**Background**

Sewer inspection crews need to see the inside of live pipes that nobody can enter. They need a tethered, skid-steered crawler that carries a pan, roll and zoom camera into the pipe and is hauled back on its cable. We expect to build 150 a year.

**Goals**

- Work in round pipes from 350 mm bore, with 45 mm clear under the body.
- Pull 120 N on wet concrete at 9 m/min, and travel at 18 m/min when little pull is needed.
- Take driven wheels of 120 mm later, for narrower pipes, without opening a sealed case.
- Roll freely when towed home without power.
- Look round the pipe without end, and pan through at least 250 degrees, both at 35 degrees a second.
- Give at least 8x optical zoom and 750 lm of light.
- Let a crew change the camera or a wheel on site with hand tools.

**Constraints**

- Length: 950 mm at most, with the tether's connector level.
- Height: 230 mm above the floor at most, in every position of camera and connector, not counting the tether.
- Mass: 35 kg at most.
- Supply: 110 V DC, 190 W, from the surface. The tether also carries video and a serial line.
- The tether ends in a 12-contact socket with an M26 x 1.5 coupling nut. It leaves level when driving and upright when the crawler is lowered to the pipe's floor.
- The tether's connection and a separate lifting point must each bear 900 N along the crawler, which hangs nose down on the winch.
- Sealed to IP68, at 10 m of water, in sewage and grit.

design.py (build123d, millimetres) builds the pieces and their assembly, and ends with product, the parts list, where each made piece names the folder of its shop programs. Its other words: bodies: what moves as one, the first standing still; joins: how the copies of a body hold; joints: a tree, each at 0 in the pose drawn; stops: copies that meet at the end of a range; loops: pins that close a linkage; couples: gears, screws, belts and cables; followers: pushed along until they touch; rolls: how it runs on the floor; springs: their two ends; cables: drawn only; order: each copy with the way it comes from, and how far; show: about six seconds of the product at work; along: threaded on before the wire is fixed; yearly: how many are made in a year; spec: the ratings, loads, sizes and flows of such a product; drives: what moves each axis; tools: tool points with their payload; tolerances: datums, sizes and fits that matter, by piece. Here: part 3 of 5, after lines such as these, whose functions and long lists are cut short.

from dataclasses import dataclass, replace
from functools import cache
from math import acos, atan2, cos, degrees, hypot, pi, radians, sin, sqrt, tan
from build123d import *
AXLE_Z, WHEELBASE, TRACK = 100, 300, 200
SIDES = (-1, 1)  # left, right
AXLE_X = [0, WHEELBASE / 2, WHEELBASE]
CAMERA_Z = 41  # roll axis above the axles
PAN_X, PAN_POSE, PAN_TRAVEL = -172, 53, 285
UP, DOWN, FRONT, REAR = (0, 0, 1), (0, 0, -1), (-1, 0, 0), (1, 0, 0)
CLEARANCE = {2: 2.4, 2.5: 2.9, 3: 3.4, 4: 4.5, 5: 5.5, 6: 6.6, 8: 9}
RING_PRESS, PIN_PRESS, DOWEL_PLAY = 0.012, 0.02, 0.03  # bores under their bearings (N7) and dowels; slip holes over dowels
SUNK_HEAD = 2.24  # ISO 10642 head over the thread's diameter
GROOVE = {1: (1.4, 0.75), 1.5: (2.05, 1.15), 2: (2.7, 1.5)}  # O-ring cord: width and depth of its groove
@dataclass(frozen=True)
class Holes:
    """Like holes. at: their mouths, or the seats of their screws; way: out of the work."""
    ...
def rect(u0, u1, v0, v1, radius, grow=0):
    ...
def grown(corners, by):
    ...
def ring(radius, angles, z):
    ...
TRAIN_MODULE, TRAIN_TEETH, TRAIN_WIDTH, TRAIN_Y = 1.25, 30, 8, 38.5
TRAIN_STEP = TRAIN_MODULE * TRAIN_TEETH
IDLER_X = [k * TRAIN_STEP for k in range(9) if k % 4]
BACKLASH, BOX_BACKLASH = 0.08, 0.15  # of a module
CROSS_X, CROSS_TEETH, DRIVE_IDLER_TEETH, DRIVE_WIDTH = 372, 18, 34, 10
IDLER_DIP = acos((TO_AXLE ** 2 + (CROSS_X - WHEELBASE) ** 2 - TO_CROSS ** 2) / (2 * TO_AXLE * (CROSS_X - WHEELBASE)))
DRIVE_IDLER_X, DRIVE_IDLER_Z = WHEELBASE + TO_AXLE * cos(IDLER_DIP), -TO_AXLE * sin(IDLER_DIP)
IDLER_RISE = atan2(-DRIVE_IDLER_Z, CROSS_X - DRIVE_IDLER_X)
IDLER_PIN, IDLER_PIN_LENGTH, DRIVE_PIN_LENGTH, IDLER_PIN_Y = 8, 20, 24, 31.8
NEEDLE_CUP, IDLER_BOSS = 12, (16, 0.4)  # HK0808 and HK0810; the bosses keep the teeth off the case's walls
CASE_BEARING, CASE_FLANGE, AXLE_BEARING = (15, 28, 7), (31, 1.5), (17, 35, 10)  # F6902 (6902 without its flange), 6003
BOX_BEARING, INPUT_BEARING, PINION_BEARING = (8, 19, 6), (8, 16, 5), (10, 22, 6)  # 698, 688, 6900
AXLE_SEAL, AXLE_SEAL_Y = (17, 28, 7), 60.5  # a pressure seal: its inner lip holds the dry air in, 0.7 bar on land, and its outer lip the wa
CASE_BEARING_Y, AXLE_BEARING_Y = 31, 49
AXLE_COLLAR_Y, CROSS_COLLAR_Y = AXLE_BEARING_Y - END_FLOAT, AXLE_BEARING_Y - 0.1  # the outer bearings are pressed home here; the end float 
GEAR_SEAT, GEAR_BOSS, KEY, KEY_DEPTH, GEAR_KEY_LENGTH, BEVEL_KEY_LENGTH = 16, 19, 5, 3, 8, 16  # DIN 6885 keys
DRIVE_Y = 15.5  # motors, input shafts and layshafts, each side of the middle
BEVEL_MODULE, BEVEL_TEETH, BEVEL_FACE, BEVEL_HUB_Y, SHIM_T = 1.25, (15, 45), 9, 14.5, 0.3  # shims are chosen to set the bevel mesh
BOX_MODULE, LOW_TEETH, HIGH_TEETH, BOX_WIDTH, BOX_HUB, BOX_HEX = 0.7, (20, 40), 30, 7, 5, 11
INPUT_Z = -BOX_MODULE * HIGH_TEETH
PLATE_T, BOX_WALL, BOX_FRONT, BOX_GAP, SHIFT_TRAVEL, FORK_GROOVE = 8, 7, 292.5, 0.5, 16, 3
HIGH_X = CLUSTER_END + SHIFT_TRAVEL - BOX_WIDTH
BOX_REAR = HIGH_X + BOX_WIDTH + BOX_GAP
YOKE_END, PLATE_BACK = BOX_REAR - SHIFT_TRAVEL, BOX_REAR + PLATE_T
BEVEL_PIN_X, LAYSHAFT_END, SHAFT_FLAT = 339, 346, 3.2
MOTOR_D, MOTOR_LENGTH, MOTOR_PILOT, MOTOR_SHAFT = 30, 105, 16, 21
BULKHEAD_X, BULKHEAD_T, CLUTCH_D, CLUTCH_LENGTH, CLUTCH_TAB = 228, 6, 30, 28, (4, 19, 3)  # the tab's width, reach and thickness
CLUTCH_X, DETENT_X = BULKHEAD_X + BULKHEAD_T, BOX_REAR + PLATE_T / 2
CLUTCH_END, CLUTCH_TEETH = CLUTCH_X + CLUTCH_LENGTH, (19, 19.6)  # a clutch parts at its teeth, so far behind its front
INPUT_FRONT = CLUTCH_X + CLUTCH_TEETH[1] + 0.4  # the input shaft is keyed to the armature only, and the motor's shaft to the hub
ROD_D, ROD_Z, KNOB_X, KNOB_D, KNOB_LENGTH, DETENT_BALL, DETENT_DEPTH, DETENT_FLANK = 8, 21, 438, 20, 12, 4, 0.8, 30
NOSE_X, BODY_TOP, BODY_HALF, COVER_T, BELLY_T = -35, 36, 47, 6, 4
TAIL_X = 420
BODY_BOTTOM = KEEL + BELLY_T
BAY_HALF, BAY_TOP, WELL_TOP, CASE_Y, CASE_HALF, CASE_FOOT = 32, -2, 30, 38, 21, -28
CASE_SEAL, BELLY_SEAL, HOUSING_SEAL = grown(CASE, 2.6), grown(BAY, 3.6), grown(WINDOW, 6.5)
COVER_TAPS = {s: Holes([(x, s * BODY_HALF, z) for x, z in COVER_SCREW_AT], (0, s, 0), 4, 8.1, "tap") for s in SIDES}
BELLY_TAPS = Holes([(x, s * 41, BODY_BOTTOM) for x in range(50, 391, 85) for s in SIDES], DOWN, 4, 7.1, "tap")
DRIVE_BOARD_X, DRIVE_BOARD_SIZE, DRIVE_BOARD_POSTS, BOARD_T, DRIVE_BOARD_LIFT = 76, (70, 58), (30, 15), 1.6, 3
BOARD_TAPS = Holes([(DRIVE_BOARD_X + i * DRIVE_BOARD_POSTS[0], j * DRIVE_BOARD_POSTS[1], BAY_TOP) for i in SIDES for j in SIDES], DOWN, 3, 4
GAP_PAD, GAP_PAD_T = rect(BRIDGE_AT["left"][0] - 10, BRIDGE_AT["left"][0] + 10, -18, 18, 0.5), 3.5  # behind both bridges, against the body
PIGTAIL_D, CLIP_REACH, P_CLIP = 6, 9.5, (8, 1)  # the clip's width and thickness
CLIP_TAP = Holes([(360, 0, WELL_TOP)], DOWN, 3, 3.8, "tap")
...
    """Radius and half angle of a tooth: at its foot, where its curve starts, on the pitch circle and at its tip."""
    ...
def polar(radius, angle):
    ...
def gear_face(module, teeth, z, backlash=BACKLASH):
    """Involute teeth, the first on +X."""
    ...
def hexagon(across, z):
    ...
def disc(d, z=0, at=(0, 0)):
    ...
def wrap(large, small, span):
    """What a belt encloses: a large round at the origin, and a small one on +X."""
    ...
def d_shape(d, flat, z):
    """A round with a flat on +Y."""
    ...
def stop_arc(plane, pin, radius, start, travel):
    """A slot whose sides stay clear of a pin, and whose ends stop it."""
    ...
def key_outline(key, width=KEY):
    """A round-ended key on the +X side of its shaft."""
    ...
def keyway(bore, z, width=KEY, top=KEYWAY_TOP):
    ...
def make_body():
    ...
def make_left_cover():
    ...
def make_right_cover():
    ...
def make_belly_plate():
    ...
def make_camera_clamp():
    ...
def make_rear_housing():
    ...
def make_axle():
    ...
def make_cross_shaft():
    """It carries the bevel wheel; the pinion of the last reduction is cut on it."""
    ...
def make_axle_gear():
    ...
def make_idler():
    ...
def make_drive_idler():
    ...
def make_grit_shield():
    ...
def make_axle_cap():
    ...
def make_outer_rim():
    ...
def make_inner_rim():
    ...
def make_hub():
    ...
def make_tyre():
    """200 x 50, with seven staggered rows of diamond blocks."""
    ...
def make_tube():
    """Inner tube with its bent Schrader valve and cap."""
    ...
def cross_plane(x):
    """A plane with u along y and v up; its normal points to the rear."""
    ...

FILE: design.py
def clutch_room(x):
    """Two rounds, open to each other and to both sides."""
    with BuildSketch(cross_plane(x)) as room:
        with Locations([(s * DRIVE_Y, INPUT_Z) for s in SIDES]):
            Circle(CLUTCH_ROOM / 2)
        with Locations((0, INPUT_Z + 1)):
            Rectangle(16, 22)
        with Locations((0, INPUT_Z)):
            Rectangle(2 * BOX_HALF + 20, 14)
    return room.sketch


def gear_chamber(x):
    """Open to both sides, with a way for the yoke's bridge in its roof."""
    return outline(rect(-BOX_HALF - 10, BOX_HALF + 10, CHAMBER_FLOOR, CHAMBER_ROOF, 1), cross_plane(x)) + outline(YOKE_WAY, cross_plane(x))


def make_gearbox_housing():
    """It holds the bulkhead and the plate in line, and the front bearings of all four shafts."""
    foot = Plane.XY.offset(BOX_FOOT)
    with BuildPart() as housing:
        for plan, top in ((BOX_PLAN, BAY_TOP), (BOX_UPPER, BOX_SHOULDER), (BOX_CROWN, BOX_TOP)):
            extrude(outline(plan, foot), top - BOX_FOOT)
        extrude(outline(DUCT, Plane.XY.offset(DUCT_FLOOR)), BOX_TOP - DUCT_FLOOR, mode=Mode.SUBTRACT)
        extrude(gear_chamber(BOX_FRONT), BOX_REAR - BOX_FRONT, dir=REAR, mode=Mode.SUBTRACT)
        extrude(clutch_room(CLUTCH_X), CLUTCH_ROOM_END - CLUTCH_X, dir=REAR, mode=Mode.SUBTRACT)
        extrude([outline(slot, cross_plane(CLUTCH_X)) for slot in CLUTCH_SLOTS], CLUTCH_TAB[2] + 0.2, dir=REAR, mode=Mode.SUBTRACT)
        drill(*LAY_FRONT_SEATS, *INPUT_FRONT_SEATS, CARTRIDGE_HOLES, PLATE_TAPS, PLATE_DOWELS, BULKHEAD_TAPS, BULKHEAD_DOWELS)
    return housing.part


def make_bulkhead():
    with BuildPart() as bulkhead:
        extrude(outline(BULKHEAD_OUTLINE, cross_plane(BULKHEAD_X)), BULKHEAD_T)
        drill(MOTOR_PILOTS, MOTOR_HOLES, BULKHEAD_TAPS.passage(BULKHEAD_T), BULKHEAD_DOWELS.slip(BULKHEAD_T))
    return bulkhead.part


def make_gearbox_plate():
    with BuildPart() as plate:
        extrude(outline(PLATE_OUTLINE, cross_plane(BOX_REAR)), PLATE_T)
        extrude([outline(slot, cross_plane(SLOT_FLOOR)) for slot in PLATE_SLOTS], PLATE_BACK - SLOT_FLOOR, mode=Mode.SUBTRACT)
        drill(*LAY_REAR_SEATS, *INPUT_REAR_SEATS, PLATE_ROD, PLATE_TAPS.passage(PLATE_T), PLATE_DOWELS.slip(PLATE_T), DETENT_TAP)
        drill(DETENT_BORE)
    return plate.part

def make_input_shaft():
    with BuildPart() as shaft:
        revolve(half_section(INPUT_SHAFT), Axis.Z)
        extrude(disc(20, INPUT_FRONT) - d_shape(20, SHAFT_FLAT, INPUT_FRONT), CLUTCH_END + 0.1 - INPUT_FRONT, dir=UP, mode=Mode.SUBTRACT)
    return shaft.part


def make_layshaft():
    with BuildPart() as shaft:
        revolve(half_section(LAYSHAFT), Axis.Z)
        extrude(disc(20, BOX_FRONT) - hexagon(BOX_HEX, BOX_FRONT), BOX_REAR - BOX_FRONT, dir=UP, mode=Mode.SUBTRACT)
        drill(BEVEL_PIN_HOLE)
    return shaft.part


def pointing_span(teeth):
    """From where to where, measured from the axis, a gap is grooved."""
    return BOX_MODULE * (teeth / 2 - 1), BOX_MODULE * (teeth / 2 + 2)


def pointed_teeth(teeth):
    """A gear of the two-speed box; its teeth are pointed at z = 0."""
    (start, end), over = pointing_span(teeth), 0.05
    with BuildPart() as groove:
        extrude(outline([(-POINT_DEPTH - over, -over), (POINT_DEPTH + over, -over), (0, POINT_DEPTH)], cross_plane(start)), end - start)
        revolve(Pos(start, 0, 0) * outline([(0, -over), (POINT_DEPTH + over, -over), (0, POINT_DEPTH)], Plane.YZ), Axis((start, 0, 0), UP), 180)
    with BuildPart() as gear:
        extrude(gear_face(BOX_MODULE, teeth, 0, BOX_BACKLASH), BOX_WIDTH, dir=UP)
        add([groove.part.rotate(Axis.Z, (k + 0.5) * 360 / teeth) for k in range(teeth)], clean=False, mode=Mode.SUBTRACT)
    return gear.part


def box_pinion(teeth):
    with BuildPart() as pinion:
        add(pointed_teeth(teeth), clean=False)
        extrude(disc(BOX_PINION_BOSS[0], BOX_WIDTH), BOX_PINION_BOSS[1], clean=False)
        extrude(disc(BOX_PINION_BORE), 2 * BOX_WIDTH, clean=False, mode=Mode.SUBTRACT)
    return pinion.part


def make_low_pinion():
    return box_pinion(LOW_TEETH[0])


def make_high_pinion():
    return box_pinion(HIGH_TEETH)


def make_low_gear():
    with BuildPart() as gear:
        add(pointed_teeth(LOW_TEETH[1]), clean=False)
        extrude(hexagon(GEAR_HEX, 0), BOX_WIDTH, clean=False, mode=Mode.SUBTRACT)
        extrude(disc(HIGH_HUB_D - HUB_PRESS, BOX_WIDTH), FORK_GROOVE - BOX_HUB, clean=False, mode=Mode.SUBTRACT)
    return gear.part


def make_high_gear():
    with BuildPart() as gear:
        add(pointed_teeth(HIGH_TEETH), clean=False)
        extrude(disc(HIGH_HUB_D, BOX_WIDTH), BOX_HUB, clean=False)
        extrude(hexagon(GEAR_HEX, 0), BOX_WIDTH + BOX_HUB, clean=False, mode=Mode.SUBTRACT)
    return gear.part


def make_shift_yoke():
    """Its blade rides in the grooves of both sliding pairs; the ends of its bridge are the selector's stops."""
    with BuildPart() as yoke:
        extrude(outline(YOKE_BRIDGE, cross_plane(BOX_FRONT)), YOKE_END - BOX_FRONT)
        extrude(outline(YOKE_SECTION, cross_plane(YOKE_BLADE[0])), YOKE_BLADE[1] - YOKE_BLADE[0])
        drill(YOKE_TAP, YOKE_EYES)
    return yoke.part


def detent_groove(z):
    """Straight flanks and a round root, to a little outside the rod."""
    half = (DETENT_V + 0.2) / tan(radians(DETENT_FLANK))
    return [(ROD_R + 0.2, z - half), (ROD_R - DETENT_V, z, DETENT_ROOT), (ROD_R + 0.2, z + half)]


def make_shift_rod():
    with BuildPart() as rod:
        revolve(half_section(SHIFT_ROD), Axis.Z)
        revolve([half_section(detent_groove(z)) for z in DETENT_GROOVES], Axis.Z, mode=Mode.SUBTRACT)
    return rod.part


def make_detent_spring():
    return make_ring(SPRING_D - 2 * SPRING_WIRE, SPRING_D, SPRING_FITTED)


# ------------------------------------------------------------------ Hitch
def stop_slot(plane):
    """The quarter circle in which the connector's stop pin runs."""
    return stop_arc(plane, HITCH_STOP, HITCH_STOP_R, 270, HITCH_TRAVEL)


def make_hitch_ear():
    inner, outer = HITCH_GAP + HITCH_T, HITCH_GAP
    bent = [(HITCH_FOOT, 0), (HITCH_FOOT, HITCH_T), (inner, HITCH_T, HITCH_BEND), (inner, EAR_REACH + HITCH_HALF), (outer, EAR_REACH + HITCH_HALF), (outer, 0, HITCH_BEND + HITCH_T)]
    blank = [(-HITCH_HALF, 0), (HITCH_HALF, 0), (HITCH_HALF, EAR_REACH + EAR_END, EAR_END), (-HITCH_HALF, EAR_REACH + EAR_END, EAR_END)]
    with BuildPart() as ear:
        extrude(outline(bent, Plane.XZ), HITCH_HALF, both=True)
        extrude(outline(blank, Plane.YZ), HITCH_FOOT, mode=Mode.INTERSECT)
        extrude(stop_slot(Plane((outer, 0, EAR_REACH), (0, 1, 0), REAR)), HITCH_T, dir=REAR, mode=Mode.SUBTRACT)
        drill(EAR_HOLES, EAR_BORE)
    return ear.part


def tow_eye_blank():
    return outline(TOW_SIDE + [(-y, z, radius) for y, z, radius in reversed(TOW_SIDE)]) - disc(TOW_HOLE, at=(0, TOW_Z)) - disc(ROD_D + 0.5, at=(0, ROD_Z))


def make_tow_eye():
    """It also keeps the shift rod's O-ring in its gland."""
    with BuildPart() as eye:
        extrude(tow_eye_blank(), TOW_T, dir=UP)
        drill(TOW_HOLES)
    return eye.part


def make_connector_housing():
    with BuildPart() as housing:
        revolve(half_section(CONNECTOR_PROFILE), Axis.Z)
        Box(CONNECTOR_FLATS, 2 * CONNECTOR_D, 4 * CONNECTOR_SPAN[1], mode=Mode.INTERSECT)
        extrude(outline(CLEVIS_SLOT, Plane.XZ), CONNECTOR_D, both=True, mode=Mode.SUBTRACT)
        drill(*PIVOT_TAPS.values(), STOP_HOLE, PIGTAIL_TAP, TETHER_TAPS)
    return housing.part


# ------------------------------------------------------------------ Camera barrel
def make_barrel():
    with BuildPart() as barrel:
        revolve(half_section(BARREL), Axis.Z)
        drill(*BARREL_HOLES)
    return barrel.part


def make_barrel_nose():
    with BuildPart() as nose:
        revolve(half_section(BARREL_NOSE), Axis.Z)
        drill(*SPIGOT_TAPS[:3], CHASSIS_TAPS)
    return nose.part


def make_end_cap():
    with BuildPart() as cap:
        revolve(half_section(END_CAP), Axis.Z)
        drill(*SPIGOT_TAPS[3:], PLUG_BORE, PLUG_TAPS, GUIDE_HOLE)
    return cap.part


def make_spindle():
    with BuildPart() as spindle:
        revolve(half_section(SPINDLE), Axis.Z)
        extrude(key_outline(ROLL_KEY, ROLL_KEY_W), ROLL_KEY_W, mode=Mode.SUBTRACT)
        drill(FLANGE_TAPS.passage(FLANGE_T, True), SPINDLE_VENT, ROTOR_SOCKET_TAP)
    return spindle.part


def make_spindle_nut():
    with BuildPart() as nut:
        revolve(half_section(SPINDLE_NUT), Axis.Z)
        drill(SPANNER_HOLES, NUT_TAP)
    return nut.part


def make_roll_gear():
    with BuildPart() as gear:
        extrude(gear_face(ROLL_MODULE, ROLL_TEETH[1], ROLL_TEETH_Z, ROLL_BACKLASH), ROLL_WIDTH, dir=UP)
        extrude(disc(ROLL_HUB_D, ROLL_GEAR_Z), ROLL_HUB)
        Hole(ROLL_SEAT / 2)
        extrude(keyway(ROLL_SEAT, ROLL_GEAR_Z, ROLL_KEY_W, ROLL_KEYWAY_TOP), ROLL_HUB + ROLL_WIDTH, mode=Mode.SUBTRACT)
        drill(MAGNET_HOLE)
    return gear.part


def make_roll_pinion():
    with BuildPart() as pinion:
        extrude(gear_face(ROLL_MODULE, ROLL_TEETH[0], ROLL_TEETH_Z, ROLL_BACKLASH), ROLL_WIDTH, dir=UP)
        extrude(disc(PINION_HUB[0], ROLL_TEETH_Z), -PINION_HUB[1])
        Hole(PINION_BORE / 2)
        drill(PINION_TAP)
    return pinion.part


def make_roll_mount():
    """It holds the roll motor at its distance from the spindle, and carries the camera chassis."""
    with BuildPart() as mount:
        revolve(half_section(ROLL_MOUNT), Axis.Z)
        extrude(outline(PINION_ROOM, Plane.XY.offset(MOUNT_FOOT)), WEB_Z - MOUNT_FOOT, mode=Mode.SUBTRACT)
        drill(ROLL_PILOT_HOLE, ROLL_MOTOR_HOLES, MOUNT_HOLES)
    return mount.part


def chassis_plate():
    """The upright part of the camera chassis, down to its bend; the roll motor stands free in its notch."""
    knee = SHELF_Y + 2 * CHASSIS_T
    with BuildSketch() as plate:
        with BuildLine():
            cheek = polar(CHASSIS_R, radians(-27))
            ThreePointArc(cheek, (0, CHASSIS_R), (-cheek.X, cheek.Y))
            Polyline(cheek, (SHELF_HALF, knee + 3), (SHELF_HALF, knee), (-SHELF_HALF, knee), (-SHELF_HALF, knee + 3), (-cheek.X, cheek.Y))
        make_face()
        add(outline(rect(0, 0, ROLL_MOTOR_Y, 2 * CHASSIS_R, 0, ROLL_MOTOR[0] / 2 + 0.7)), mode=Mode.SUBTRACT)
        Circle(SPINDLE_BORE / 2 + 0.5, mode=Mode.SUBTRACT)
        with Locations([p[:2] for p in CHASSIS_TAPS.at]):
            Circle(CLEARANCE[3] / 2, mode=Mode.SUBTRACT)
    return plate.sketch


def make_camera_chassis():
    knee, back = SHELF_Y + 2 * CHASSIS_T, CHASSIS_Z + CHASSIS_T
    shelf = [(knee + 1, CHASSIS_Z), (knee + 1, back), (SHELF_Y + CHASSIS_T, back, CHASSIS_T), (SHELF_Y + CHASSIS_T, SHELF_END), (SHELF_Y, SHELF_END), (SHELF_Y, CHASSIS_Z, 2 * CHASSIS_T)]
    with BuildPart() as chassis:
        extrude(Pos(0, 0, CHASSIS_Z) * chassis_plate(), CHASSIS_T, dir=UP)
        extrude(outline(shelf, Plane.YZ), SHELF_HALF, both=True)
        drill(SLIP_RING_TAPS, SENSOR_TAP, SHELF_HOLES)
    return chassis.part


# ------------------------------------------------------------------ Fork
def trunnion_bores(s):
    """A pan bearing's seat, the relief under its inner ring, and the trunnion's passage."""
    seat = Holes([(PAN_X, 0, s * BELT_FLOOR)], (0, 0, s), PAN_BEARING[1] - RING_PRESS, PAN_BEARING[2], "flat", sink=PAN_BEARING[1] + 0.6)
    relief = Holes(seat.lifted(-seat.depth), seat.way, 18, 0.2, "flat")
    return seat, relief, Holes(relief.lifted(-relief.depth), seat.way, PAN_BEARING[0] + 0.2, PAN_BEARING_Z - relief.depth - FORK_GAP, "ream", True)


def make_fork():
    with BuildPart() as fork:
        revolve(half_section_x(FORK_PROFILE), Axis.X)
        extrude(outline(FORK_PLAN), FORK_TOP, both=True, mode=Mode.INTERSECT)
        extrude(outline(FORK_SLOT, Plane.XZ), FORK_R, both=True, mode=Mode.SUBTRACT)
        for s in SIDES:
            mouth = [outline(grown(FORK_SLOT, by), side_plane(s * (FORK_HALF - ROOT_CHAMFER + by))) for by in (-1, ROOT_CHAMFER + 1)]
            loft(mouth, ruled=True, mode=Mode.SUBTRACT)
            extrude(outline(BELT_POCKET, Plane.XY.offset(s * BELT_FLOOR)), FORK_TOP - BELT_FLOOR, dir=(0, 0, s), mode=Mode.SUBTRACT)
            extrude(groove_band(GUARD_SEAL, 1.5, Plane.XY.offset(s * FORK_TOP)), GROOVE[1.5][1], dir=(0, 0, -s), mode=Mode.SUBTRACT)
            extrude(disc(X_RING_GROOVE[0], s * X_RING_GROOVE[2], (PAN_X, 0)), X_RING_GROOVE[1], dir=(0, 0, s), mode=Mode.SUBTRACT)
            drill(*trunnion_bores(s), GUARD_TAPS[s])
        width, depth = GROOVE[2]
        revolve(half_section_x([(FLANGE_SEAL_D / 2 + i * width / 2, FLANGE_Z - j * depth) for i, j in ((-1, 0), (1, 0), (1, 1), (-1, 1))]), Axis.X, mode=Mode.SUBTRACT)
        extrude(outline(FORK_BOARD_ROOM, Plane.XY.offset(-BELT_FLOOR)), BELT_FLOOR - FORK_BOARD_FLOOR, mode=Mode.SUBTRACT)
        extrude(outline(PAN_RECESS, Plane.XY.offset(BELT_FLOOR)), PAN_PLATE_T, dir=DOWN, mode=Mode.SUBTRACT)
        drill(MOTOR_BORE, FORK_TAPS, PAN_STOP_HOLE, FORK_VALVE_TAP, FORK_BOARD_TAPS, PAN_PLATE_TAPS)
        drill(LOOM_WAY, FORK_VALVE_WAY)
        drill(WIRE_WAY)
    return fork.part


def pan_plate_blank():
    return outline(PAN_PLATE) - [outline(rect(x - BELT_TAKE_UP, x + BELT_TAKE_UP, y, y, 0, CLEARANCE[3] / 2)) for x, y in PAN_PLATE_SCREW_AT]


def make_pan_motor_plate():
    with BuildPart() as plate:
        extrude(pan_plate_blank(), PAN_PLATE_T, dir=UP)
        drill(*PAN_PLATE_HOLES)
    return plate.part


def guard_plan():
    with BuildSketch() as plan:
        with BuildLine():
            for corner, middle in ((GUARD_CHEEK, GUARD_TIP), GUARD_END):
                ThreePointArc((corner, -ARM_HALF), (middle, 0), (corner, ARM_HALF))
            for s in SIDES:
                Line((GUARD_CHEEK, s * ARM_HALF), (GUARD_END[0], s * ARM_HALF))
        make_face()
    return plan.sketch


def guard_casting(stock=0):
    """The guard without its screw holes, with stock on its sealing face."""
    with BuildPart() as guard:
        extrude(Pos(0, 0, GUARD_LIP) * guard_plan(), GUARD_R, dir=UP)
        fillet(guard.edges().group_by(Axis.Z)[0].sort_by(Axis.X)[0], GUARD_LIP_ROUND)
        revolve(half_section_x(GUARD_PROFILE), Axis.X, 180, mode=Mode.INTERSECT)
        for s in SIDES:
            extrude(outline(GUARD_BAND, side_plane(s * ARM_HALF)), 6, dir=(0, -s * sin(radians(GUARD_BEVEL)), cos(radians(GUARD_BEVEL))), mode=Mode.SUBTRACT)
        step = [(FORK_TIP - 0.3, 0), (FORK_TIP - 0.3, FORK_TOP - stock), (0, FORK_TOP - stock), (0, 0)]
        extrude(outline(step, Plane.XZ), FORK_R, both=True, mode=Mode.SUBTRACT)
        extrude(outline(GUARD_HOLLOW, Plane.XY.offset(GUARD_ROOF)), GUARD_ROOF, dir=DOWN, mode=Mode.SUBTRACT)
        fillet(guard.faces().filter_by(Plane.XY).filter_by_position(Axis.Z, GUARD_ROOF, GUARD_ROOF).edges(), 1)
    return guard.part


def make_guard():
    with BuildPart() as guard:
        add(guard_casting())
        drill(GUARD_HOLES)
    return guard.part


def lock_flat():
    """What is milled away for the set screw."""
    return outline(rect(-COLLAR_D, COLLAR_D, LOCK_Y - LOCK_FLAT[0] / 2, LOCK_Y + LOCK_FLAT[0] / 2, 1), side_plane(LOCK_FLAT[1]))


def drum_slit():
    return outline(rect(0, COLLAR_D, 0, 0, 0, DRUM_SLIT / 2), Plane.XY.offset(DRUM_Z))

def make_drive_trunnion():
    with BuildPart() as trunnion:
        revolve(half_section(DRIVE_TRUNNION), Axis.Z)
        extrude(lock_flat(), PILOT_R, dir=(0, 1, 0), mode=Mode.SUBTRACT)
        extrude(disc(20, PULLEY_Z) - d_shape(20, PULLEY_FLAT, PULLEY_Z), PULLEY_T, dir=UP, mode=Mode.SUBTRACT)
    return trunnion.part


def make_wire_trunnion():
    with BuildPart() as trunnion:
        revolve(half_section(WIRE_TRUNNION), Axis.Z)
        extrude(lock_flat(), PILOT_R, dir=(0, 1, 0), mode=Mode.SUBTRACT)
        extrude(drum_slit(), TRUNNION_END - DRUM_Z, mode=Mode.SUBTRACT)
    return trunnion.part


# ------------------------------------------------------------------ Camera head
def pan_stop_groove():
    return stop_arc(side_plane(-HEAD_HALF), PAN_STOP, PAN_STOP_R, 90 - PAN_TRAVEL / 2, PAN_TRAVEL)


def make_head():
    joint = Plane.XY.offset(HEAD_JOINT)
    with BuildPart() as head:
        revolve(half_section(HEAD_PROFILE), Axis.Z)
        Box(4 * HEAD_R, 2 * HEAD_HALF, 4 * HEAD_R, mode=Mode.INTERSECT)
        chamfer(head.faces().sort_by(Axis.Z)[-1].edges().filter_by(Axis.X), HEAD_CHAMFER)
        extrude(outline(HEAD_ROOM, joint), HEAD_STEP - HEAD_JOINT, mode=Mode.SUBTRACT)
        extrude(disc(LENS_WELL, HEAD_STEP), LENS_WELL_TOP - HEAD_STEP, mode=Mode.SUBTRACT)
        extrude(disc(LENS_HOLE, LENS_WELL_TOP), HEAD_FRONT - LENS_WELL_TOP, mode=Mode.SUBTRACT)
        revolve(half_section(WINDOW_GROOVE), Axis.Z, mode=Mode.SUBTRACT)
        extrude(groove_band(HEAD_SEAL, 1.5, joint), GROOVE[1.5][1], dir=UP, mode=Mode.SUBTRACT)
        grooves = [disc(COVER_SEATS.d, LAMP_SEAL_Z, p) - disc(LAMP_SEAL_D - GROOVE[1.5][0], LAMP_SEAL_Z, p) for p in LAMP_AT]
        extrude(grooves, GROOVE[1.5][1], dir=DOWN, mode=Mode.SUBTRACT)
        extrude(pan_stop_groove(), STOP_DEPTH, dir=(0, 1, 0), mode=Mode.SUBTRACT)
        drill(LAMP_POCKETS, LENS_TAPS, BEZEL_TAPS, ZOOM_TAPS, HEAD_BOARD_TAPS, BACK_TAPS, *TRUNNION_BORES.values())
        drill(COVER_SEATS, LAMP_TAPS, LAMP_WAYS, LOCK_TAPS)
        drill(LOCK_GLANDS)
    return head.part


def make_head_back():
    with BuildPart() as back:
        revolve(half_section(BACK_PROFILE), Axis.Z)
        Box(4 * HEAD_R, 2 * HEAD_HALF, 4 * HEAD_R, mode=Mode.INTERSECT)
        extrude(outline(BACK_ROOM, Plane.XY.offset(BACK_FLOOR)), HEAD_JOINT - BACK_FLOOR, mode=Mode.SUBTRACT)
        drill(BACK_HOLES, PAN_MAGNET_HOLE)
    return back.part


def make_lens_plate():
    with BuildPart() as plate:
        extrude(outline(LENS_PLATE, Plane.XY.offset(HEAD_FRONT)), LENS_PLATE_T)
        chamfer(plate.faces().sort_by(Axis.Z)[-1].edges(), LENS_CHAMFER)
        drill(LENS_OPENING, LENS_TAPS.passage(LENS_PLATE_T, True))
        drill(GLASS_SEAT)
    return plate.part


def bezel_outline():
    with BuildSketch() as shape:
        Circle(HEAD_R)
        with Locations((BEZEL_INNER, 0)):
            Rectangle(HEAD_R, 2 * BEZEL_HALF, align=(Align.MIN, Align.CENTER), mode=Mode.INTERSECT)
        fillet([v for v in shape.vertices() if abs(v.Y) > 1], 1)
        with Locations((LAMP_X, -LAMP_Y), (LAMP_X, LAMP_Y)):
            Circle(LAMP_D / 2, mode=Mode.SUBTRACT)
    return shape.sketch


def make_lamp_bezel():
    with BuildPart() as bezel:
        extrude(Pos(0, 0, HEAD_FRONT) * bezel_outline(), BEZEL_T, dir=UP)
        chamfer(bezel.faces().sort_by(Axis.Z)[-1].edges(), 0.5)
        drill(BEZEL_HOLES)
    return bezel.part


# ------------------------------------------------------------------ Boards
def plain_board(size, corner, holes, screw):
    with BuildPart() as board:
        with BuildSketch():
            RectangleRounded(*size, corner)
            with Locations(holes):
                Circle(screw / 2 + 0.1, mode=Mode.SUBTRACT)
        extrude(amount=BOARD_T)
    return board.part


def four(posts):
    return [(i * posts[0], j * posts[1]) for i in SIDES for j in SIDES]


def make_drive_board():
    return plain_board(DRIVE_BOARD_SIZE, 5, four(DRIVE_BOARD_POSTS), 3)


def make_camera_board():
    return plain_board(CAMERA_BOARD_SIZE, 5, four(CAMERA_BOARD_POSTS), 3)


def make_fork_board():
    return plain_board(FORK_BOARD_SIZE, 3, FORK_BOARD_HOLES, 2)


def make_head_board():
    return plain_board(HEAD_BOARD_SIZE, 3, HEAD_BOARD_HOLES, 2)


@cache
def make_lamp_board():
    with BuildPart() as board:
        extrude(disc(LAMP_POCKET - 0.4) - disc(2.2, at=(LAMP_SCREW, 0)), BOARD_T, dir=UP)
    return board.part


# ------------------------------------------------------------------ Bought parts
def make_turned(profile):
    with BuildPart() as part:
        revolve(half_section(profile), Axis.Z)
    return part.part


@cache
def make_ring(bore, outside, width):
    return make_turned([(bore / 2, 0), (outside / 2, 0), (outside / 2, width), (bore / 2, width)])


def make_bearing(bore, outside, width):
    """Inner and outer ring."""
    between = bore + 0.32 * (outside - bore)
    return make_ring(bore, between, width), make_ring(between + 0.3, outside, width)


def make_flanged_bearing():
    (inner, outer), (flange, thick), (_, outside, width) = make_bearing(*CASE_BEARING), CASE_FLANGE, CASE_BEARING
    return inner, outer + at(width - thick) * make_ring(outside - 1, flange, thick)


def make_twin_lip_seal(bore, outside, width):
    """A pressure seal: one thin PTFE lip faces each way, and the case's web backs both close to the shaft."""
    r, big, web = bore / 2, (outside + SEAL_PRESS) / 2, width / 2 - 0.75
    half = [(r + 0.4, web), (r - 0.15, web - 1), (r - 0.15, 0.7), (r + 0.65, 0.7), (r + 0.65, web - 1.2), (r + 1.4, web), (big - 0.8, web), (big - 0.8, 0), (big, 0)]
    return make_turned([*half, *[(r, width - z) for r, z in reversed(half)]])


@cache
def make_o_ring(bore, cord):
    with BuildPart() as seal:
        Torus((bore + cord) / 2, cord / 2)
    return seal.part


def make_laid_o_ring(path, cord):
    """An O-ring as it lies in a groove that isn't round."""
    line = outline(path).outer_wire()
    with BuildPart() as seal:
        sweep(Face(Wire.make_circle(cord / 2, Plane(line @ 0, z_dir=line % 0))), line)
    return seal.part


def socket_screw(head, d, length, socket, top):
    with BuildPart() as screw:
        revolve(half_section([*head, (d / 2, 0.12 * d - length), (0.38 * d, -length), (0, -length)]), Axis.Z)
        extrude(hexagon(socket, top), -0.45 * d, mode=Mode.SUBTRACT)
    return screw.part


@cache
def make_cap_screw(d, length):
    r = {2: 3.8, 2.5: 4.5, 3: 5.5, 4: 7, 5: 8.5, 6: 10, 8: 13}[d] / 2
    return socket_screw([(0, d), (r - 0.08 * d, d), (r, 0.92 * d), (r, 0), (d / 2, 0)], d, length, 0.78 * d, d)


@cache
def make_sunk_screw(d, length):
    r = SUNK_HEAD * d / 2
    return socket_screw([(0, 0), (r, 0), (d / 2, d / 2 - r)], d, length, 0.62 * d, 0)


@cache
def make_button_screw(d, length):
    return socket_screw([(0, 0.55 * d), (0.38 * d, 0.55 * d), (0.72 * d, 0.34 * d), (0.875 * d, 0.08 * d), (0.875 * d, 0), (d / 2, 0)], d, length, 0.62 * d, 0.55 * d)


def make_set_screw(d, length):
    return socket_screw([(0, 0), (d / 2, 0)], d, length, d / 2, 0)


@cache
def make_shoulder_screw():
    r = HITCH_PIN / 2 - 0.02
    return socket_screw([(0, SHOULDER + 5.5), (6.5, SHOULDER + 5.5), (6.5, SHOULDER), (r, SHOULDER), (r, 0), (3, 0)], 6, 9, 4, SHOULDER + 5.5)


@cache
def make_pin(d, length):
    return make_turned([(0, 0), (0.4 * d, 0), (d / 2, 0.1 * d), (d / 2, length - 0.1 * d), (0.4 * d, length), (0, length)])


@cache
def make_key(key, width=KEY):
    with BuildPart() as part:
        extrude(key_outline(key, width), width)
    return part.part


@cache
def make_e_clip():
    with BuildPart() as clip:
        extrude(disc(23) - disc(CLIP_GROOVE) - outline([(0, -5.2), (12, -5.2), (12, 5.2), (0, 5.2)]), CLIP_T, dir=UP)
    return clip.part


def make_circlip():
    """Its lugs point to +Y."""
    r = CIRCLIP_GROOVE[0] / 2
    with BuildPart() as clip:
        with BuildSketch():
            with Locations((0, -0.4)):
                Circle(r + 1.8)
            with Locations((0, r + 1)):
                RectangleRounded(9, 5, 1.5)
                Rectangle(1.5, 6, mode=Mode.SUBTRACT)
            Circle(r, mode=Mode.SUBTRACT)
            with Locations([(s * 2.5, r + 1.5) for s in SIDES]):
                Circle(0.85, mode=Mode.SUBTRACT)
        extrude(amount=CIRCLIP_T)
    return clip.part


def make_clinch_nut():
    return make_turned([(1.5, -0.9), (2.1, -0.9), (2.1, 0), (3.15, 0), (3.15, 1.5), (1.5, 1.5)])


def make_ball():
    with BuildPart() as ball:
        Sphere(DETENT_BALL / 2)
    return ball.part


def make_guide_pin():
    """Its tapered nose is at z = GUIDE_LENGTH."""
    r = GUIDE_PIN / 2
    return make_turned([(0, 0), (r - 0.5, 0), (r, 0.5), (r, GUIDE_LENGTH - 5), (1, GUIDE_LENGTH), (0, GUIDE_LENGTH)])


def make_knob():
    r = KNOB_D / 2
    return make_turned([(3, 0), (r - 3, 0), (r, 3, 2), (r, KNOB_LENGTH, 3), (0, KNOB_LENGTH), (0, KNOB_THREAD + 1.5), (3, KNOB_THREAD + 1.5)])


def make_p_clip():
    """Its foot lies on z = 0, round the screw; the loop is on -Y."""
    (wide, thick), r = P_CLIP, PIGTAIL_D / 2
    with BuildPart() as clip:
        with BuildSketch(Plane.YZ):
            with Locations((-CLIP_REACH, r + thick)):
                Circle(r + thick)
                Circle(r, mode=Mode.SUBTRACT)
            with Locations((-CLIP_REACH, 0)):
                Rectangle(CLIP_REACH + wide / 2, thick, align=Align.MIN)
        extrude(amount=wide / 2, both=True)
        Hole(CLEARANCE[3] / 2)
    return clip.part


def bevel_gear(teeth, mate, body):
    """Straight bevel teeth about Z, with the cones' apex at the origin. body: the profile from the heel round to the toe."""
    cone, far = atan2(teeth, mate), BEVEL_MODULE * hypot(teeth, mate) / 2
    spot = lambda along, out: (along * sin(cone) + out * cos(cone), along * cos(cone) - out * sin(cone))
    toe, virtual = 1 - BEVEL_FACE / far, teeth / cos(cone)
    rim = [spot(far * toe, -1.6 * BEVEL_MODULE * toe), spot(far * toe, BEVEL_MODULE * toe), spot(far, BEVEL_MODULE), spot(far, -1.6 * BEVEL_MODULE)]
    flank = involute(BEVEL_MODULE, virtual)
    pitch = flank[2][0]
    flank = [(pitch - 1.25 * BEVEL_MODULE, flank[0][1]), (pitch - 0.5 * BEVEL_MODULE, (flank[1][1] * 2 + flank[2][1]) / 3), flank[2],
             (pitch + 0.5 * BEVEL_MODULE, 0.55 * flank[2][1] + 0.45 * flank[3][1]), (pitch + 1.2 * BEVEL_MODULE, 1.25 * flank[3][1] - 0.25 * flank[2][1])]
    side = [polar(r, pi / virtual - half + 0.04 / r) for r, half in flank]
    gap = [(p.X - pitch, s * p.Y) for s, points in ((1, side), (-1, side[::-1])) for p in points]
    sections = [Wire.make_polygon([Vector(spot(far, out)[0], across, spot(far, out)[1]) * size for out, across in gap]) for size in (0.9 * toe, 1.05)]
    cutter = Solid.make_loft(sections, ruled=True)
    with BuildPart() as gear:
        revolve(half_section([*rim, *body(rim[3], rim[0])]), Axis.Z)
        add([cutter.rotate(Axis.Z, (k + 0.5) * 360 / teeth) for k in range(teeth)], clean=False, mode=Mode.SUBTRACT)
    return gear.part


def make_bevel_wheel():
    front, back, bore = BEVEL_HUB_Y - DRIVE_Y, BEVEL_BACK - DRIVE_Y, CASE_BEARING[0] / 2 + 0.01
    body = lambda heel, toe: [(heel[0] - 3, back - 1.5), (GEAR_BOSS / 2, back - 1.5), (GEAR_BOSS / 2, back), (bore, back), (bore, front), (11.5, front), (11.5, toe[1])]
    with BuildPart() as wheel:
        add(bevel_gear(BEVEL_TEETH[1], BEVEL_TEETH[0], body))
        extrude(keyway(CASE_BEARING[0], front), back - front, clean=False, mode=Mode.SUBTRACT)
    return wheel.part


def make_bevel_pinion():
    end, floor, bore = CROSS_X - PLATE_BACK - 0.5, CROSS_X - LAYSHAFT_END, PINION_BEARING[0] / 2
    with BuildPart() as pinion:
        add(bevel_gear(*BEVEL_TEETH, lambda heel, toe: [(heel[0], end), (bore, end), (bore, floor), (3, floor), (3, toe[1])]))
        drill(Holes([(0, 9, CROSS_X - BEVEL_PIN_X)], (0, 1, 0), BEVEL_PIN_HOLE.d, 18, through=True))
    return pinion.part


def gearmotor_case(d, length, pilot, shaft, taps):
    """Its mounting face is at z = 0: gearhead, motor and end cap lie below."""
    r, head = d / 2, -0.38 * length
    with BuildPart() as case:
        revolve(half_section([(0, -length), (r - 1, -length), (r - 0.3, 1 - length), (r - 0.3, head - 1), (r - 1, head - 1), (r - 1, head), (r, head), (r, 0),
                              (pilot / 2 - 0.02, 0), (pilot / 2 - 0.02, 1.5), (shaft / 2 + 0.05, 1.5), (shaft / 2 + 0.05, -6), (shaft / 2 + 1, -6), (shaft / 2 + 1, -8), (0, -8)]), Axis.Z)
        drill(taps)
    return case.part


def gearmotor_shaft(d, length, flat):
    with BuildPart() as shaft:
        extrude(disc(d + 1.6, -7.95), 1.9)
        extrude(disc(d - 0.02, -7), 10)
        extrude(d_shape(d - 0.02, flat, 3), length - 3, dir=UP)
    return shaft.part


@cache
def make_drive_motor():
    return gearmotor_case(MOTOR_D, MOTOR_LENGTH, MOTOR_PILOT, 2 * JOURNAL, MOTOR_TAPS)


@cache
def make_drive_motor_shaft():
    return gearmotor_shaft(2 * JOURNAL, MOTOR_SHAFT, SHAFT_FLAT)


def make_roll_motor():
    return gearmotor_case(*ROLL_MOTOR, ROLL_MOTOR_PILOT, PINION_BORE, ROLL_MOTOR_TAPS)


def make_roll_motor_shaft():
    return gearmotor_shaft(PINION_BORE, CHASSIS_Z - ROLL_TEETH_Z + PINION_HUB[1], PINION_FLAT)


def make_pan_motor():
    return gearmotor_case(*PAN_MOTOR, PAN_MOTOR_PILOT, PAN_SHAFT[0], PAN_MOTOR_TAPS)


def make_pan_motor_shaft():
    return gearmotor_shaft(PAN_SHAFT[0] + 0.02, PULLEY_Z + PULLEY_T - PAN_MOTOR_FACE, PAN_SHAFT[1])


@cache
def make_clutch_field():
    """It rides on its own bearing; the tab on -Y keeps it from turning."""
    wide, reach, thick = CLUTCH_TAB
    with BuildPart() as field:
        revolve(half_section([(7.05, 0), (CLUTCH_D / 2, 0), (CLUTCH_D / 2, 16), (7.05, 16)]), Axis.Z)
        extrude(outline(rect(-wide / 2, wide / 2, -reach, 2 - CLUTCH_D / 2, 0.5)), thick, dir=UP)
    return field.part


def clutch_half(profile):
    with BuildPart() as half:
        revolve(half_section(profile), Axis.Z)
        extrude(d_shape(2 * JOURNAL + 0.03, SHAFT_FLAT + 0.03, 0), CLUTCH_LENGTH, dir=UP, mode=Mode.SUBTRACT)
    return half.part


@cache
def make_clutch_hub():
    """The motor's side; its crown of teeth is drawn as a plain ring"""
    r, (root, tip) = CLUTCH_D / 2, CLUTCH_TEETH
    return clutch_half([(0, 0.5), (7, 0.5), (7, 16.2), (r, 16.2), (r, root), (r - 1, root), (r - 1, tip), (r - 4, tip), (r - 4, root), (0, root)])


@cache
def make_clutch_armature():
    """The gearbox's side; without power a spring inside it draws its teeth back."""
    r, tip = CLUTCH_D / 2, CLUTCH_TEETH[1]
    return clutch_half([(0, tip), (r, tip), (r, 24), (8, 24), (8, CLUTCH_LENGTH), (0, CLUTCH_LENGTH)])


def pulley_radius(teeth):
    return teeth * BELT_PITCH / (2 * pi) - 0.38


def make_pulley(teeth, bore, flat, flange=0):
    r = pulley_radius(teeth)
    with BuildPart() as pulley:
        extrude(disc(2 * r) - [disc(1.6, 0, p[:2]) for p in ring(r - 0.35, [360 * k / teeth for k in range(teeth)], 0)], PULLEY_T, dir=UP)
        if flange:
            extrude([disc(2 * r + 3, z) for z in (0, PULLEY_T - flange)], flange)
        extrude(d_shape(bore, flat, 0), PULLEY_T, dir=UP, mode=Mode.SUBTRACT)
    return pulley.part


def make_pan_belt():
    span, (small, large) = PAN_MOTOR_X - PAN_X, (pulley_radius(t) for t in PULLEY_TEETH)
    with BuildPart() as belt:
        extrude(wrap(large + 1.2, small + 1.2, span) - wrap(large, small, span), BELT_WIDTH, dir=UP)
    return belt.part


def make_slip_ring():
    with BuildPart() as stator:
        extrude(disc(12.5), 22)
        extrude(outline(rect(-12.5, 12.5, -3, 3, 3)) - [disc(CLEARANCE[2], 0, p[:2]) for p in SLIP_RING_TAPS.at], 1.5, dir=UP)
        extrude(disc(SPINDLE_BORE + 0.05), 6, mode=Mode.SUBTRACT)
    return stator.part


def make_slip_ring_rotor():
    neck = SPINDLE_END + 0.5 - CHASSIS_Z - CHASSIS_T
    with BuildPart() as rotor:
        extrude(disc(SPINDLE_BORE - 0.06, neck), 5.9 - neck)
        extrude(d_shape(ROTOR_NOSE, ROTOR_FLAT, -SLIP_ROTOR), SLIP_ROTOR + neck, dir=UP)
    return rotor.part


def make_rotor_socket():
    floor = CHASSIS_Z + CHASSIS_T - SLIP_ROTOR - 0.1
    with BuildPart() as socket:
        extrude(disc(SPINDLE_BORE - 0.04, SPINDLE_END), -ROTOR_SOCKET_LENGTH)
        extrude(d_shape(ROTOR_NOSE + 0.06, ROTOR_FLAT + 0.03, floor), SPINDLE_END - floor, dir=UP, mode=Mode.SUBTRACT)
    return socket.part


def threaded_fitting(profile, across, z, height):
    """A fitting with a hexagon; its thread points to -z."""
    with BuildPart() as fitting:
        revolve(half_section(profile), Axis.Z)
        extrude(hexagon(across, z) - disc(across * 0.8, z), height, dir=UP)
    return fitting.part


def make_home_sensor():
    return threaded_fitting([(0, -SENSOR_REACH), (2.5, -SENSOR_REACH), (2.5, 0), (3, 0), (3, 16), (0, 16)], 7, 0, 2.5)


def make_gland():
    return threaded_fitting([(3.1, -8), (6, -8), (6, 0), (6.2, 0), (6.2, 5.5), (8.3, 5.5), (8.3, 16), (6, GLAND_HEIGHT), (3.1, GLAND_HEIGHT)], 15, 0, 3.5)


@cache
def make_purge_valve():
    return threaded_fitting([(0, -6), (4, -6), (4, 0), (4.6, 0), (4.6, 12, 1), (0, 12)], 11, 0, 3.5)


def flanged_fitting(profile):
    """A plug or socket whose square flange lies on z = 0."""
    side, thick = PLUG_FLANGE
    with BuildPart() as fitting:
        revolve(half_section(profile), Axis.Z)
        extrude(outline(rect(-side / 2, side / 2, -side / 2, side / 2, 3)) - disc(PLUG_SHELL - 1), thick, dir=UP)
        drill(Holes([(*p, 0) for p in four((PLUG_POSTS, PLUG_POSTS))], UP, PLUG_TAPS.d, 0).passage(thick, True))
    return fitting.part


def make_camera_plug():
    r, thick = PLUG_SHELL / 2 - 0.05, PLUG_FLANGE[1]
    return flanged_fitting([(0, -13), (r, -13), (r, thick), (5.75, thick), (5.75, PLUG_NOSE - 1), (4.75, PLUG_NOSE), (0, PLUG_NOSE)])


def make_camera_socket():
    """Its insert floats by 0.5 each way and by 5 degrees behind the flared mouth; the insert is not drawn"""
    r, floor = PLUG_SHELL / 2 - 0.05, HOUSING_X[0] - CAP_END - PLUG_NOSE - 1
    return flanged_fitting([(0, -12), (r, -12), (r, 6), (7.3, 6), (6, 3), (6, floor), (0, floor)])


def make_loom_socket():
    """Drawn with its plug in"""
    wide, long, high = LOOM_SOCKET
    with BuildPart() as socket:
        extrude(outline(rect(-wide / 2, wide / 2, -long / 2, long / 2, 1)), high)
        drill(Holes([(0, 0, 0)], UP, LOOM_TAPS.d, 0).passage(LOOM_SOCKET_BASE, True, recess=(6, high)))
    return socket.part


def make_inlet_socket():
    """Drawn with its plug in, whose key and latch are the rib; the earth pin leads"""
    (reach, wide), high = INLET_FOOT, LOOM_SOCKET[2]
    with BuildPart() as socket:
        extrude(outline(rect(0, 0, 0, reach, 0, wide / 2)), LOOM_SOCKET_BASE)
        extrude(disc(INLET_D) + outline(rect(-1.5, 1.5, -INLET_D / 2 - 1.5, 0, 0.5)), high, dir=UP)
        drill(Holes([(0, reach, 0)], UP, LOOM_TAPS.d, 0).passage(LOOM_SOCKET_BASE, True))
    return socket.part


def make_tether_plug():
    """It goes in straight, and its flange's screws clock it; the key in its shell clocks the tether's socket."""
    (side, thick, corner), r = TETHER_FLANGE, CONNECTOR_BORE / 2 - 0.04
    spigot = [(0, -TETHER_SPIGOT), (r - 0.5, -TETHER_SPIGOT), (r, 0.5 - TETHER_SPIGOT), *o_groove(r, TETHER_ROOT, -TETHER_SPIGOT / 2, 1.5), (r, 0)]
    (start, end), crest, root = COUPLING_SPAN, COUPLING_D / 2, COUPLING_ROOT / 2
    shell = [(root, 0), (root, start), (crest, start), (crest, end - crest + root), (root, end), (SHELL_BORE / 2, end), (SHELL_BORE / 2, thick), (0, thick)]
    with BuildPart() as plug:
        revolve(half_section([*spigot, *shell]), Axis.Z)
        extrude(outline(rect(-side / 2, side / 2, -side / 2, side / 2, corner)), thick)
        extrude([disc(1.6, thick, p[:2]) for p in ring(7, range(0, 360, 40), 0) + ring(2.6, BOLT_ANGLES, 0)], 8)
        extrude(outline(rect(-1, 1, 9.3, 11, 0.3), Plane.XY.offset(thick)), 10)
        drill(replace(TETHER_TAPS, at=TETHER_TAPS.lifted(-CONNECTOR_SPAN[1])).passage(thick))
    return plug.part


def make_converter():
    long, wide, high = BRICK_SIZE
    with BuildPart() as brick:
        extrude(outline(rect(-long / 2, long / 2, -wide / 2, wide / 2, 2)), high)
        extrude([disc(CLEARANCE[3], 0, (x - BRICK_X, y)) for x, y, _ in BRICK_TAPS.at], high, mode=Mode.SUBTRACT)
    return brick.part


def make_fuse_holder():
    """A base with a clip for each cap of the fuse."""
    (wide, long, high), r = HOLDER_SIZE, FUSE[0] / 2
    with BuildPart() as holder:
        extrude(outline(rect(-wide / 2, wide / 2, -long / 2, long / 2, 1)) - disc(CLEARANCE[3]), high, dir=UP)
        extrude(outline([(-5, HOLDER_BASE), (5, HOLDER_BASE), (5, high), (-5, high)], Plane.YZ), wide, both=True, mode=Mode.SUBTRACT)
        jaws = Plane.XZ * disc(2 * r, at=(0, FUSE_HEIGHT)) + outline([(0.3 - r, FUSE_HEIGHT), (r - 0.3, FUSE_HEIGHT), (r - 0.3, high), (0.3 - r, high)], Plane.XZ)
        extrude(jaws, FUSE[1] / 2 + 0.2, both=True, mode=Mode.SUBTRACT)
    return holder.part


def make_earth_lug():
    with BuildPart() as lug:
        extrude(wrap(4, 1.5, LUG_REACH) - disc(4.3), LUG_T, dir=UP)
        extrude(disc(2.8, LUG_T, (LUG_REACH, 0)), LUG_HEIGHT - LUG_T)
    return lug.part


def make_gap_pad():
    with BuildPart() as pad:
        extrude(outline(GAP_PAD), GAP_PAD_T / 2, both=True)
    return pad.part


def make_zoom_block():
    half, length = ZOOM_SIZE[0] / 2, ZOOM_SIZE[1]
    lens = [(0, HEAD_STEP), (15, HEAD_STEP), (15, LENS_WELL_TOP - 0.5), (11, LENS_WELL_TOP - 0.5), (11, 28.5), (9, 28.5), (9, 27.5), (7, 27.5), (7, 26.5), (4, 27.6), (0, 28)]
    with BuildPart() as block:
        extrude(outline(rect(-half, half, -half, half, 3), Plane.XY.offset(HEAD_STEP)), -length)
        extrude(outline(rect(-29, 29, -5, 5, 3), Plane.XY.offset(HEAD_STEP)), -ZOOM_FLANGE)
        revolve(half_section(lens), Axis.Z)
        drill(ZOOM_TAPS.passage(ZOOM_FLANGE))
    return block.part


@cache
def make_reflector():
    """Its neck stands clear of the board's screw and wires."""
    top, r = LAMP_SEAL_Z - 0.2 - LAMP_FLOOR - BOARD_T, LAMP_POCKET / 2 - 0.1
    return make_turned([(3, 0), (4, 0), (4.2, 2.2), (7.6, 0.6 * top), (r, top - 1), (r, top), (r - 1, top), (6.8, 0.64 * top), (3.3, 2.4)])

@cache
def make_disc(d, thick):
    return make_turned([(0, 0), (d / 2, 0), (d / 2, thick), (0, thick)])


# ------------------------------------------------------------------ Places
CHASSIS = Pos(0, 0, AXLE_Z)
CAMERA = Pos(0, 0, AXLE_Z + CAMERA_Z)
LENGTHWISE = Location(Plane.YZ)  # turns a piece's z to the rear and its y up
BARREL_AT = CAMERA * LENGTHWISE
SIGHT = (-cos(radians(PAN_POSE)), -sin(radians(PAN_POSE)), 0)
HEAD_AT = CAMERA * Location(Plane((PAN_X, 0, 0), (-SIGHT[1], SIGHT[0], 0), SIGHT))
CONNECTOR_AT = CHASSIS * Pos(HITCH_X, 0, HITCH_Z) * LENGTHWISE
ARMS = [CAMERA, CAMERA * Rot(180, 0, 0)]  # upper, lower
LAMPS = [HEAD_AT * Rot(0, 0, 180), HEAD_AT]
FLIP = Rot(0, 180, 0)


def across(x, s, y=0):
    """On a cross axis, with z outward on side s."""
    return CHASSIS * Pos(x, 0, 0) * Rot(-90 * s, 0, 0) * Pos(0, 0, y)


def along(s, height, x=0):
    """On a drive shaft's axis."""
    return CHASSIS * Pos(x, s * DRIVE_Y, height) * LENGTHWISE


def at(z):
    return Pos(0, 0, z)


def screwed(frame, holes, screw, lift=0):
    return [frame * place * at(lift) * screw for place in seats(holes)]


AXLES = [(x, s) for s in SIDES for x in AXLE_X]
IDLERS = [(x, s) for s in SIDES for x in IDLER_X]
WHEELS = [across(x, s) * Rot(0, 0, 180 * bool(x)) for s in SIDES for x in AXLE_X[::2]]


def meshing(teeth, toward, turned, mate_teeth):
    """The angle at which a gear meshes with one that is turned so far and has it in that direction."""
    return toward + 180 + 180 / teeth + (toward - turned) * mate_teeth / teeth


IDLER_TURN = [meshing(DRIVE_IDLER_TEETH, s * degrees(IDLER_DIP), 0, TRAIN_TEETH) for s in SIDES]
CROSS_TURN = [meshing(CROSS_TEETH, -s * degrees(IDLER_RISE), turn, DRIVE_IDLER_TEETH) for s, turn in zip(SIDES, IDLER_TURN)]
LAY_TURN = [turn * BEVEL_TEETH[1] / BEVEL_TEETH[0] + 90 * (1 + s) for s, turn in zip(SIDES, CROSS_TURN)]
DRIVE_IDLERS = [at(DRIVE_IDLER_Z) * across(DRIVE_IDLER_X, s) * Rot(0, 0, turn) for s, turn in zip(SIDES, IDLER_TURN)]
CROSS_SHAFTS = [across(CROSS_X, s) * Rot(0, 0, turn) for s, turn in zip(SIDES, CROSS_TURN)]
LAYSHAFTS = [along(s, 0) * Rot(0, 0, turn) for s, turn in zip(SIDES, LAY_TURN)]
INPUTS = [along(s, INPUT_Z) * Rot(0, 0, meshing(LOW_TEETH[0], -90, turn, LOW_TEETH[1])) for s, turn in zip(SIDES, LAY_TURN)]
HIGH_PINIONS = [along(s, INPUT_Z, HIGH_X) * Rot(0, 0, meshing(HIGH_TEETH, -90, turn, HIGH_TEETH)) for s, turn in zip(SIDES, LAY_TURN)]
CASE_BEARINGS = [across(x, s, CASE_BEARING_Y) for x, s in AXLES + [(CROSS_X, s) for s in SIDES]]
INPUT_BEARINGS = [along(s, INPUT_Z, x) for x in (BOX_FRONT - INPUT_BEARING[2], BOX_REAR) for s in SIDES]
FUSE_AT = CHASSIS * Pos(FUSE_TAP.at[0]) * FLIP
EARS = [CHASSIS * Pos(TAIL_X, 0, HITCH_Z) * LENGTHWISE * Rot(0, 0, turn) for turn in (180, 0)]
ROLL_MOTOR_AT = BARREL_AT * Pos(0, ROLL_MOTOR_Y, CHASSIS_Z) * FLIP
PINION_TURN = meshing(ROLL_TEETH[0], 90, 0, ROLL_TEETH[1]) % (360 / ROLL_TEETH[0])  # its set screw points outward
PINION_AT = BARREL_AT * Pos(0, ROLL_MOTOR_Y, 0) * Rot(0, 0, PINION_TURN)
PAN_MOTOR_AT = CAMERA * Pos(PAN_MOTOR_X, 0, PAN_MOTOR_FACE)
PIVOTS = [arm * Pos(PAN_X, 0, 0) for arm in ARMS]
TRUNNIONS = [pivot * Rot(0, 0, 90 - s * PAN_POSE) for s, pivot in zip(SIDES, PIVOTS)]  # their flats face the set screws
DRIVE_BOARD_AT = CHASSIS * Pos(DRIVE_BOARD_X, 0, BAY_TOP - DRIVE_BOARD_LIFT) * Rot(180, 0, 0)
CAMERA_BOARD_AT = CAMERA * Pos(CAMERA_BOARD_Z, 0, SHELF_Y + CHASSIS_T + BOARD_LIFT)
FORK_BOARD_AT = ARMS[1] * Pos(FORK_BOARD_X, 0, FORK_BOARD_FLOOR)
HEAD_BOARD_AT = HEAD_AT * Pos(HEAD_BOARD_X, 0, HEAD_STEP - BOARD_LIFT) * Rot(180, 0, 0)
LAMP_BOARDS = [HEAD_AT * Pos(x, y, LAMP_FLOOR) * Rot(0, 0, 180 * (x < 0)) for x, y in LAMP_AT]


def face_seal(cord):
    """How far an O-ring's middle lies under the face that has its groove."""
    return GROOVE[cord][1] / 2


if __name__ == "__main__":
    axle, axle_gear, idler, drive_idler, cross_shaft = make_axle(), make_axle_gear(), make_idler(), make_drive_idler(), make_cross_shaft()
    shield, axle_cap, outer_rim, inner_rim, hub, tyre, tube = make_grit_shield(), make_axle_cap(), make_outer_rim(), make_inner_rim(), make_hub(), make_tyre(), make_tube()
    input_shaft, layshaft, low_pinion, high_pinion, low_gear, high_gear = make_input_shaft(), make_layshaft(), make_low_pinion(), make_high_pinion(), make_low_gear(), make_high_gear()
    bevel_wheel, bevel_pinion, ear, guard, bezel, case_bearing = make_bevel_wheel(), make_bevel_pinion(), make_hitch_ear(), make_guard(), make_lamp_bezel(), make_flanged_bearing()
    cross_bearing, axle_bearing, lay_bearing, input_bearing, pinion_bearing, roll_bearing, pan_bearing = (
        make_bearing(*b) for b in (CASE_BEARING, AXLE_BEARING, BOX_BEARING, INPUT_BEARING, PINION_BEARING, ROLL_BEARING, PAN_BEARING))
    axle_seal, case_seal, guard_seal, gland = make_twin_lip_seal(*AXLE_SEAL), make_laid_o_ring(CASE_SEAL, 2), make_laid_o_ring(GUARD_SEAL, 1.5), make_gland()
    m4x12, m4x10, m3x8, plug_screw, dowel = make_sunk_screw(4, 12), make_sunk_screw(4, 10), make_cap_screw(3, 8), make_sunk_screw(2.5, 8), make_pin(BOX_DOWEL, BOX_DOWEL_LENGTH)
    assembly = Compound(children=[
        CHASSIS * make_body(),  # Body-1
        CHASSIS * make_left_cover(),  # Left cover-1
        CHASSIS * make_right_cover(),  # Right cover-1
        *[CHASSIS * Location(side_plane(s * (BODY_HALF - face_seal(2)))) * case_seal for s in SIDES],  # Cover O-ring
        *[screw for s in SIDES for screw in screwed(CHASSIS, COVER_TAPS[s], m4x12, COVER_T)],  # Cover screw
        CHASSIS * make_belly_plate(),  # Belly plate-1
        CHASSIS * at(BODY_BOTTOM + face_seal(2)) * make_laid_o_ring(BELLY_SEAL, 2),  # Belly O-ring-1
        *screwed(CHASSIS, BELLY_TAPS, m4x10, BELLY_T),  # Belly screw
        CHASSIS * make_camera_clamp(),  # Camera clamp-1
        *screwed(CHASSIS, CLAMP_HOLES, make_cap_screw(4, 20)),  # Clamp screw
        *screwed(CHASSIS, TAIL_HOLES, make_cap_screw(4, 25)),  # Tail screw
        *screwed(CHASSIS, TAIL_TAPS, make_ring(4.3, 8, CLAMP_GAP)),  # Clamp shim
        CHASSIS * make_rear_housing(),  # Rear housing-1
        CHASSIS * at(BODY_TOP - face_seal(2)) * make_laid_o_ring(HOUSING_SEAL, 2),  # Housing O-ring-1
        *screwed(CHASSIS, HOUSING_TAPS, m4x10, HOUSING_FLANGE),  # Housing screw
        *screwed(CHASSIS, SOCKET_BORE, make_camera_socket()),  # Camera socket
        *screwed(CHASSIS, SOCKET_TAPS, plug_screw, PLUG_FLANGE[1]),  # Socket screw
        *screwed(CHASSIS, GUIDE_SEAT, make_guide_pin(), -GUIDE_SEAT.depth),  # Guide pin
        CHASSIS * Pos(LOOM_X, -LOOM_Y, HOUSING_CEILING) * FLIP * make_inlet_socket(),  # Inlet socket-1
        CHASSIS * Pos(LOOM_X, LOOM_Y, HOUSING_CEILING) * FLIP * make_loom_socket(),  # Loom socket-1
        *screwed(CHASSIS, LOOM_TAPS, make_sunk_screw(2.5, 5), LOOM_SOCKET_BASE),  # Loom socket screw
        CHASSIS * Pos(CLIP_TAP.at[0]) * FLIP * make_p_clip(),  # Cable clip-1
        *screwed(CHASSIS, CLIP_TAP, make_cap_screw(3, 4), P_CLIP[1]),  # Cable clip screw
        *screwed(CHASSIS, GLAND_TAP, gland),  # Gland
        *screwed(CONNECTOR_AT, PIGTAIL_TAP, gland),  # Gland
        *screwed(CHASSIS, VALVE_TAP, make_purge_valve()),  # Purge valve
        *screwed(CAMERA, FORK_VALVE_TAP, make_purge_valve()),  # Purge valve
        CHASSIS * Pos(BRICK_X, 0, HOUSING_CEILING) * FLIP * make_converter(),  # Converter-1
        *screwed(CHASSIS, BRICK_TAPS, make_cap_screw(3, 16), BRICK_SIZE[2]),  # Converter screw
        FUSE_AT * make_fuse_holder(),  # Fuse holder-1
        *screwed(CHASSIS, FUSE_TAP, make_cap_screw(3, 6), HOLDER_BASE),  # Fuse holder screw
        FUSE_AT * Pos(0, FUSE[1] / 2, FUSE_HEIGHT) * Rot(90, 0, 0) * make_disc(*FUSE),  # Fuse-1
        CHASSIS * Pos(EARTH_TAP.at[0]) * FLIP * Rot(0, 0, -90) * make_earth_lug(),  # Earth lug-1
        *screwed(CHASSIS, EARTH_TAP, make_ring(4.3, 8, STAR_T), LUG_T),  # Earth washer
        *screwed(CHASSIS, EARTH_TAP, make_cap_screw(4, 6), LUG_T + STAR_T),  # Earth screw
        DRIVE_BOARD_AT * make_drive_board(),  # Drive board-1
        DRIVE_BOARD_AT * at(-DRIVE_BOARD_LIFT / 2) * make_gap_pad(),  # Gap pad-1
        *screwed(CHASSIS, BOARD_TAPS, make_ring(3.2, 6, DRIVE_BOARD_LIFT)),  # Drive board spacer
        *screwed(CHASSIS, BOARD_TAPS, m3x8, DRIVE_BOARD_LIFT + BOARD_T),  # Drive board screw
        *[across(x, s) * axle for x, s in AXLES],  # Axle
        *[across(x, s, TRAIN_Y) * axle_gear for x, s in AXLES],  # Axle gear
        *[across(x, s) * make_key(GEAR_KEY) for x, s in AXLES],  # Gear key
        *[place * case_bearing[0] for place in CASE_BEARINGS],  # Case bearing inner ring
        *[place * case_bearing[1] for place in CASE_BEARINGS],  # Case bearing outer ring
        *[across(x, s, AXLE_COLLAR_Y) * axle_bearing[0] for x, s in AXLES],  # Axle bearing inner ring
        *[across(x, s, AXLE_COLLAR_Y) * axle_bearing[1] for x, s in AXLES],  # Axle bearing outer ring
        *[across(x, s, AXLE_SEAL_Y) * axle_seal for x, s in AXLES],  # Axle seal
        *[across(x, s, TRAIN_Y) * Rot(0, 0, x / TRAIN_STEP % 2 * 180 / TRAIN_TEETH) * idler for x, s in IDLERS],  # Idler
        *[across(x, s, TRAIN_Y) * make_ring(IDLER_PIN + 0.02, NEEDLE_CUP, TRAIN_WIDTH) for x, s in IDLERS],  # Idler needle bearing
        *[across(x, s, IDLER_PIN_Y) * make_pin(IDLER_PIN, IDLER_PIN_LENGTH) for x, s in IDLERS],  # Idler pin
        *[place * at(TRAIN_Y) * drive_idler for place in DRIVE_IDLERS],  # Drive idler
        *[place * at(TRAIN_Y) * make_ring(IDLER_PIN + 0.02, NEEDLE_CUP, DRIVE_WIDTH) for place in DRIVE_IDLERS],  # Drive needle bearing
        *[place * at(IDLER_PIN_Y) * make_pin(IDLER_PIN, DRIVE_PIN_LENGTH) for place in DRIVE_IDLERS],  # Drive idler pin
        *[shaft * cross_shaft for shaft in CROSS_SHAFTS],  # Cross shaft
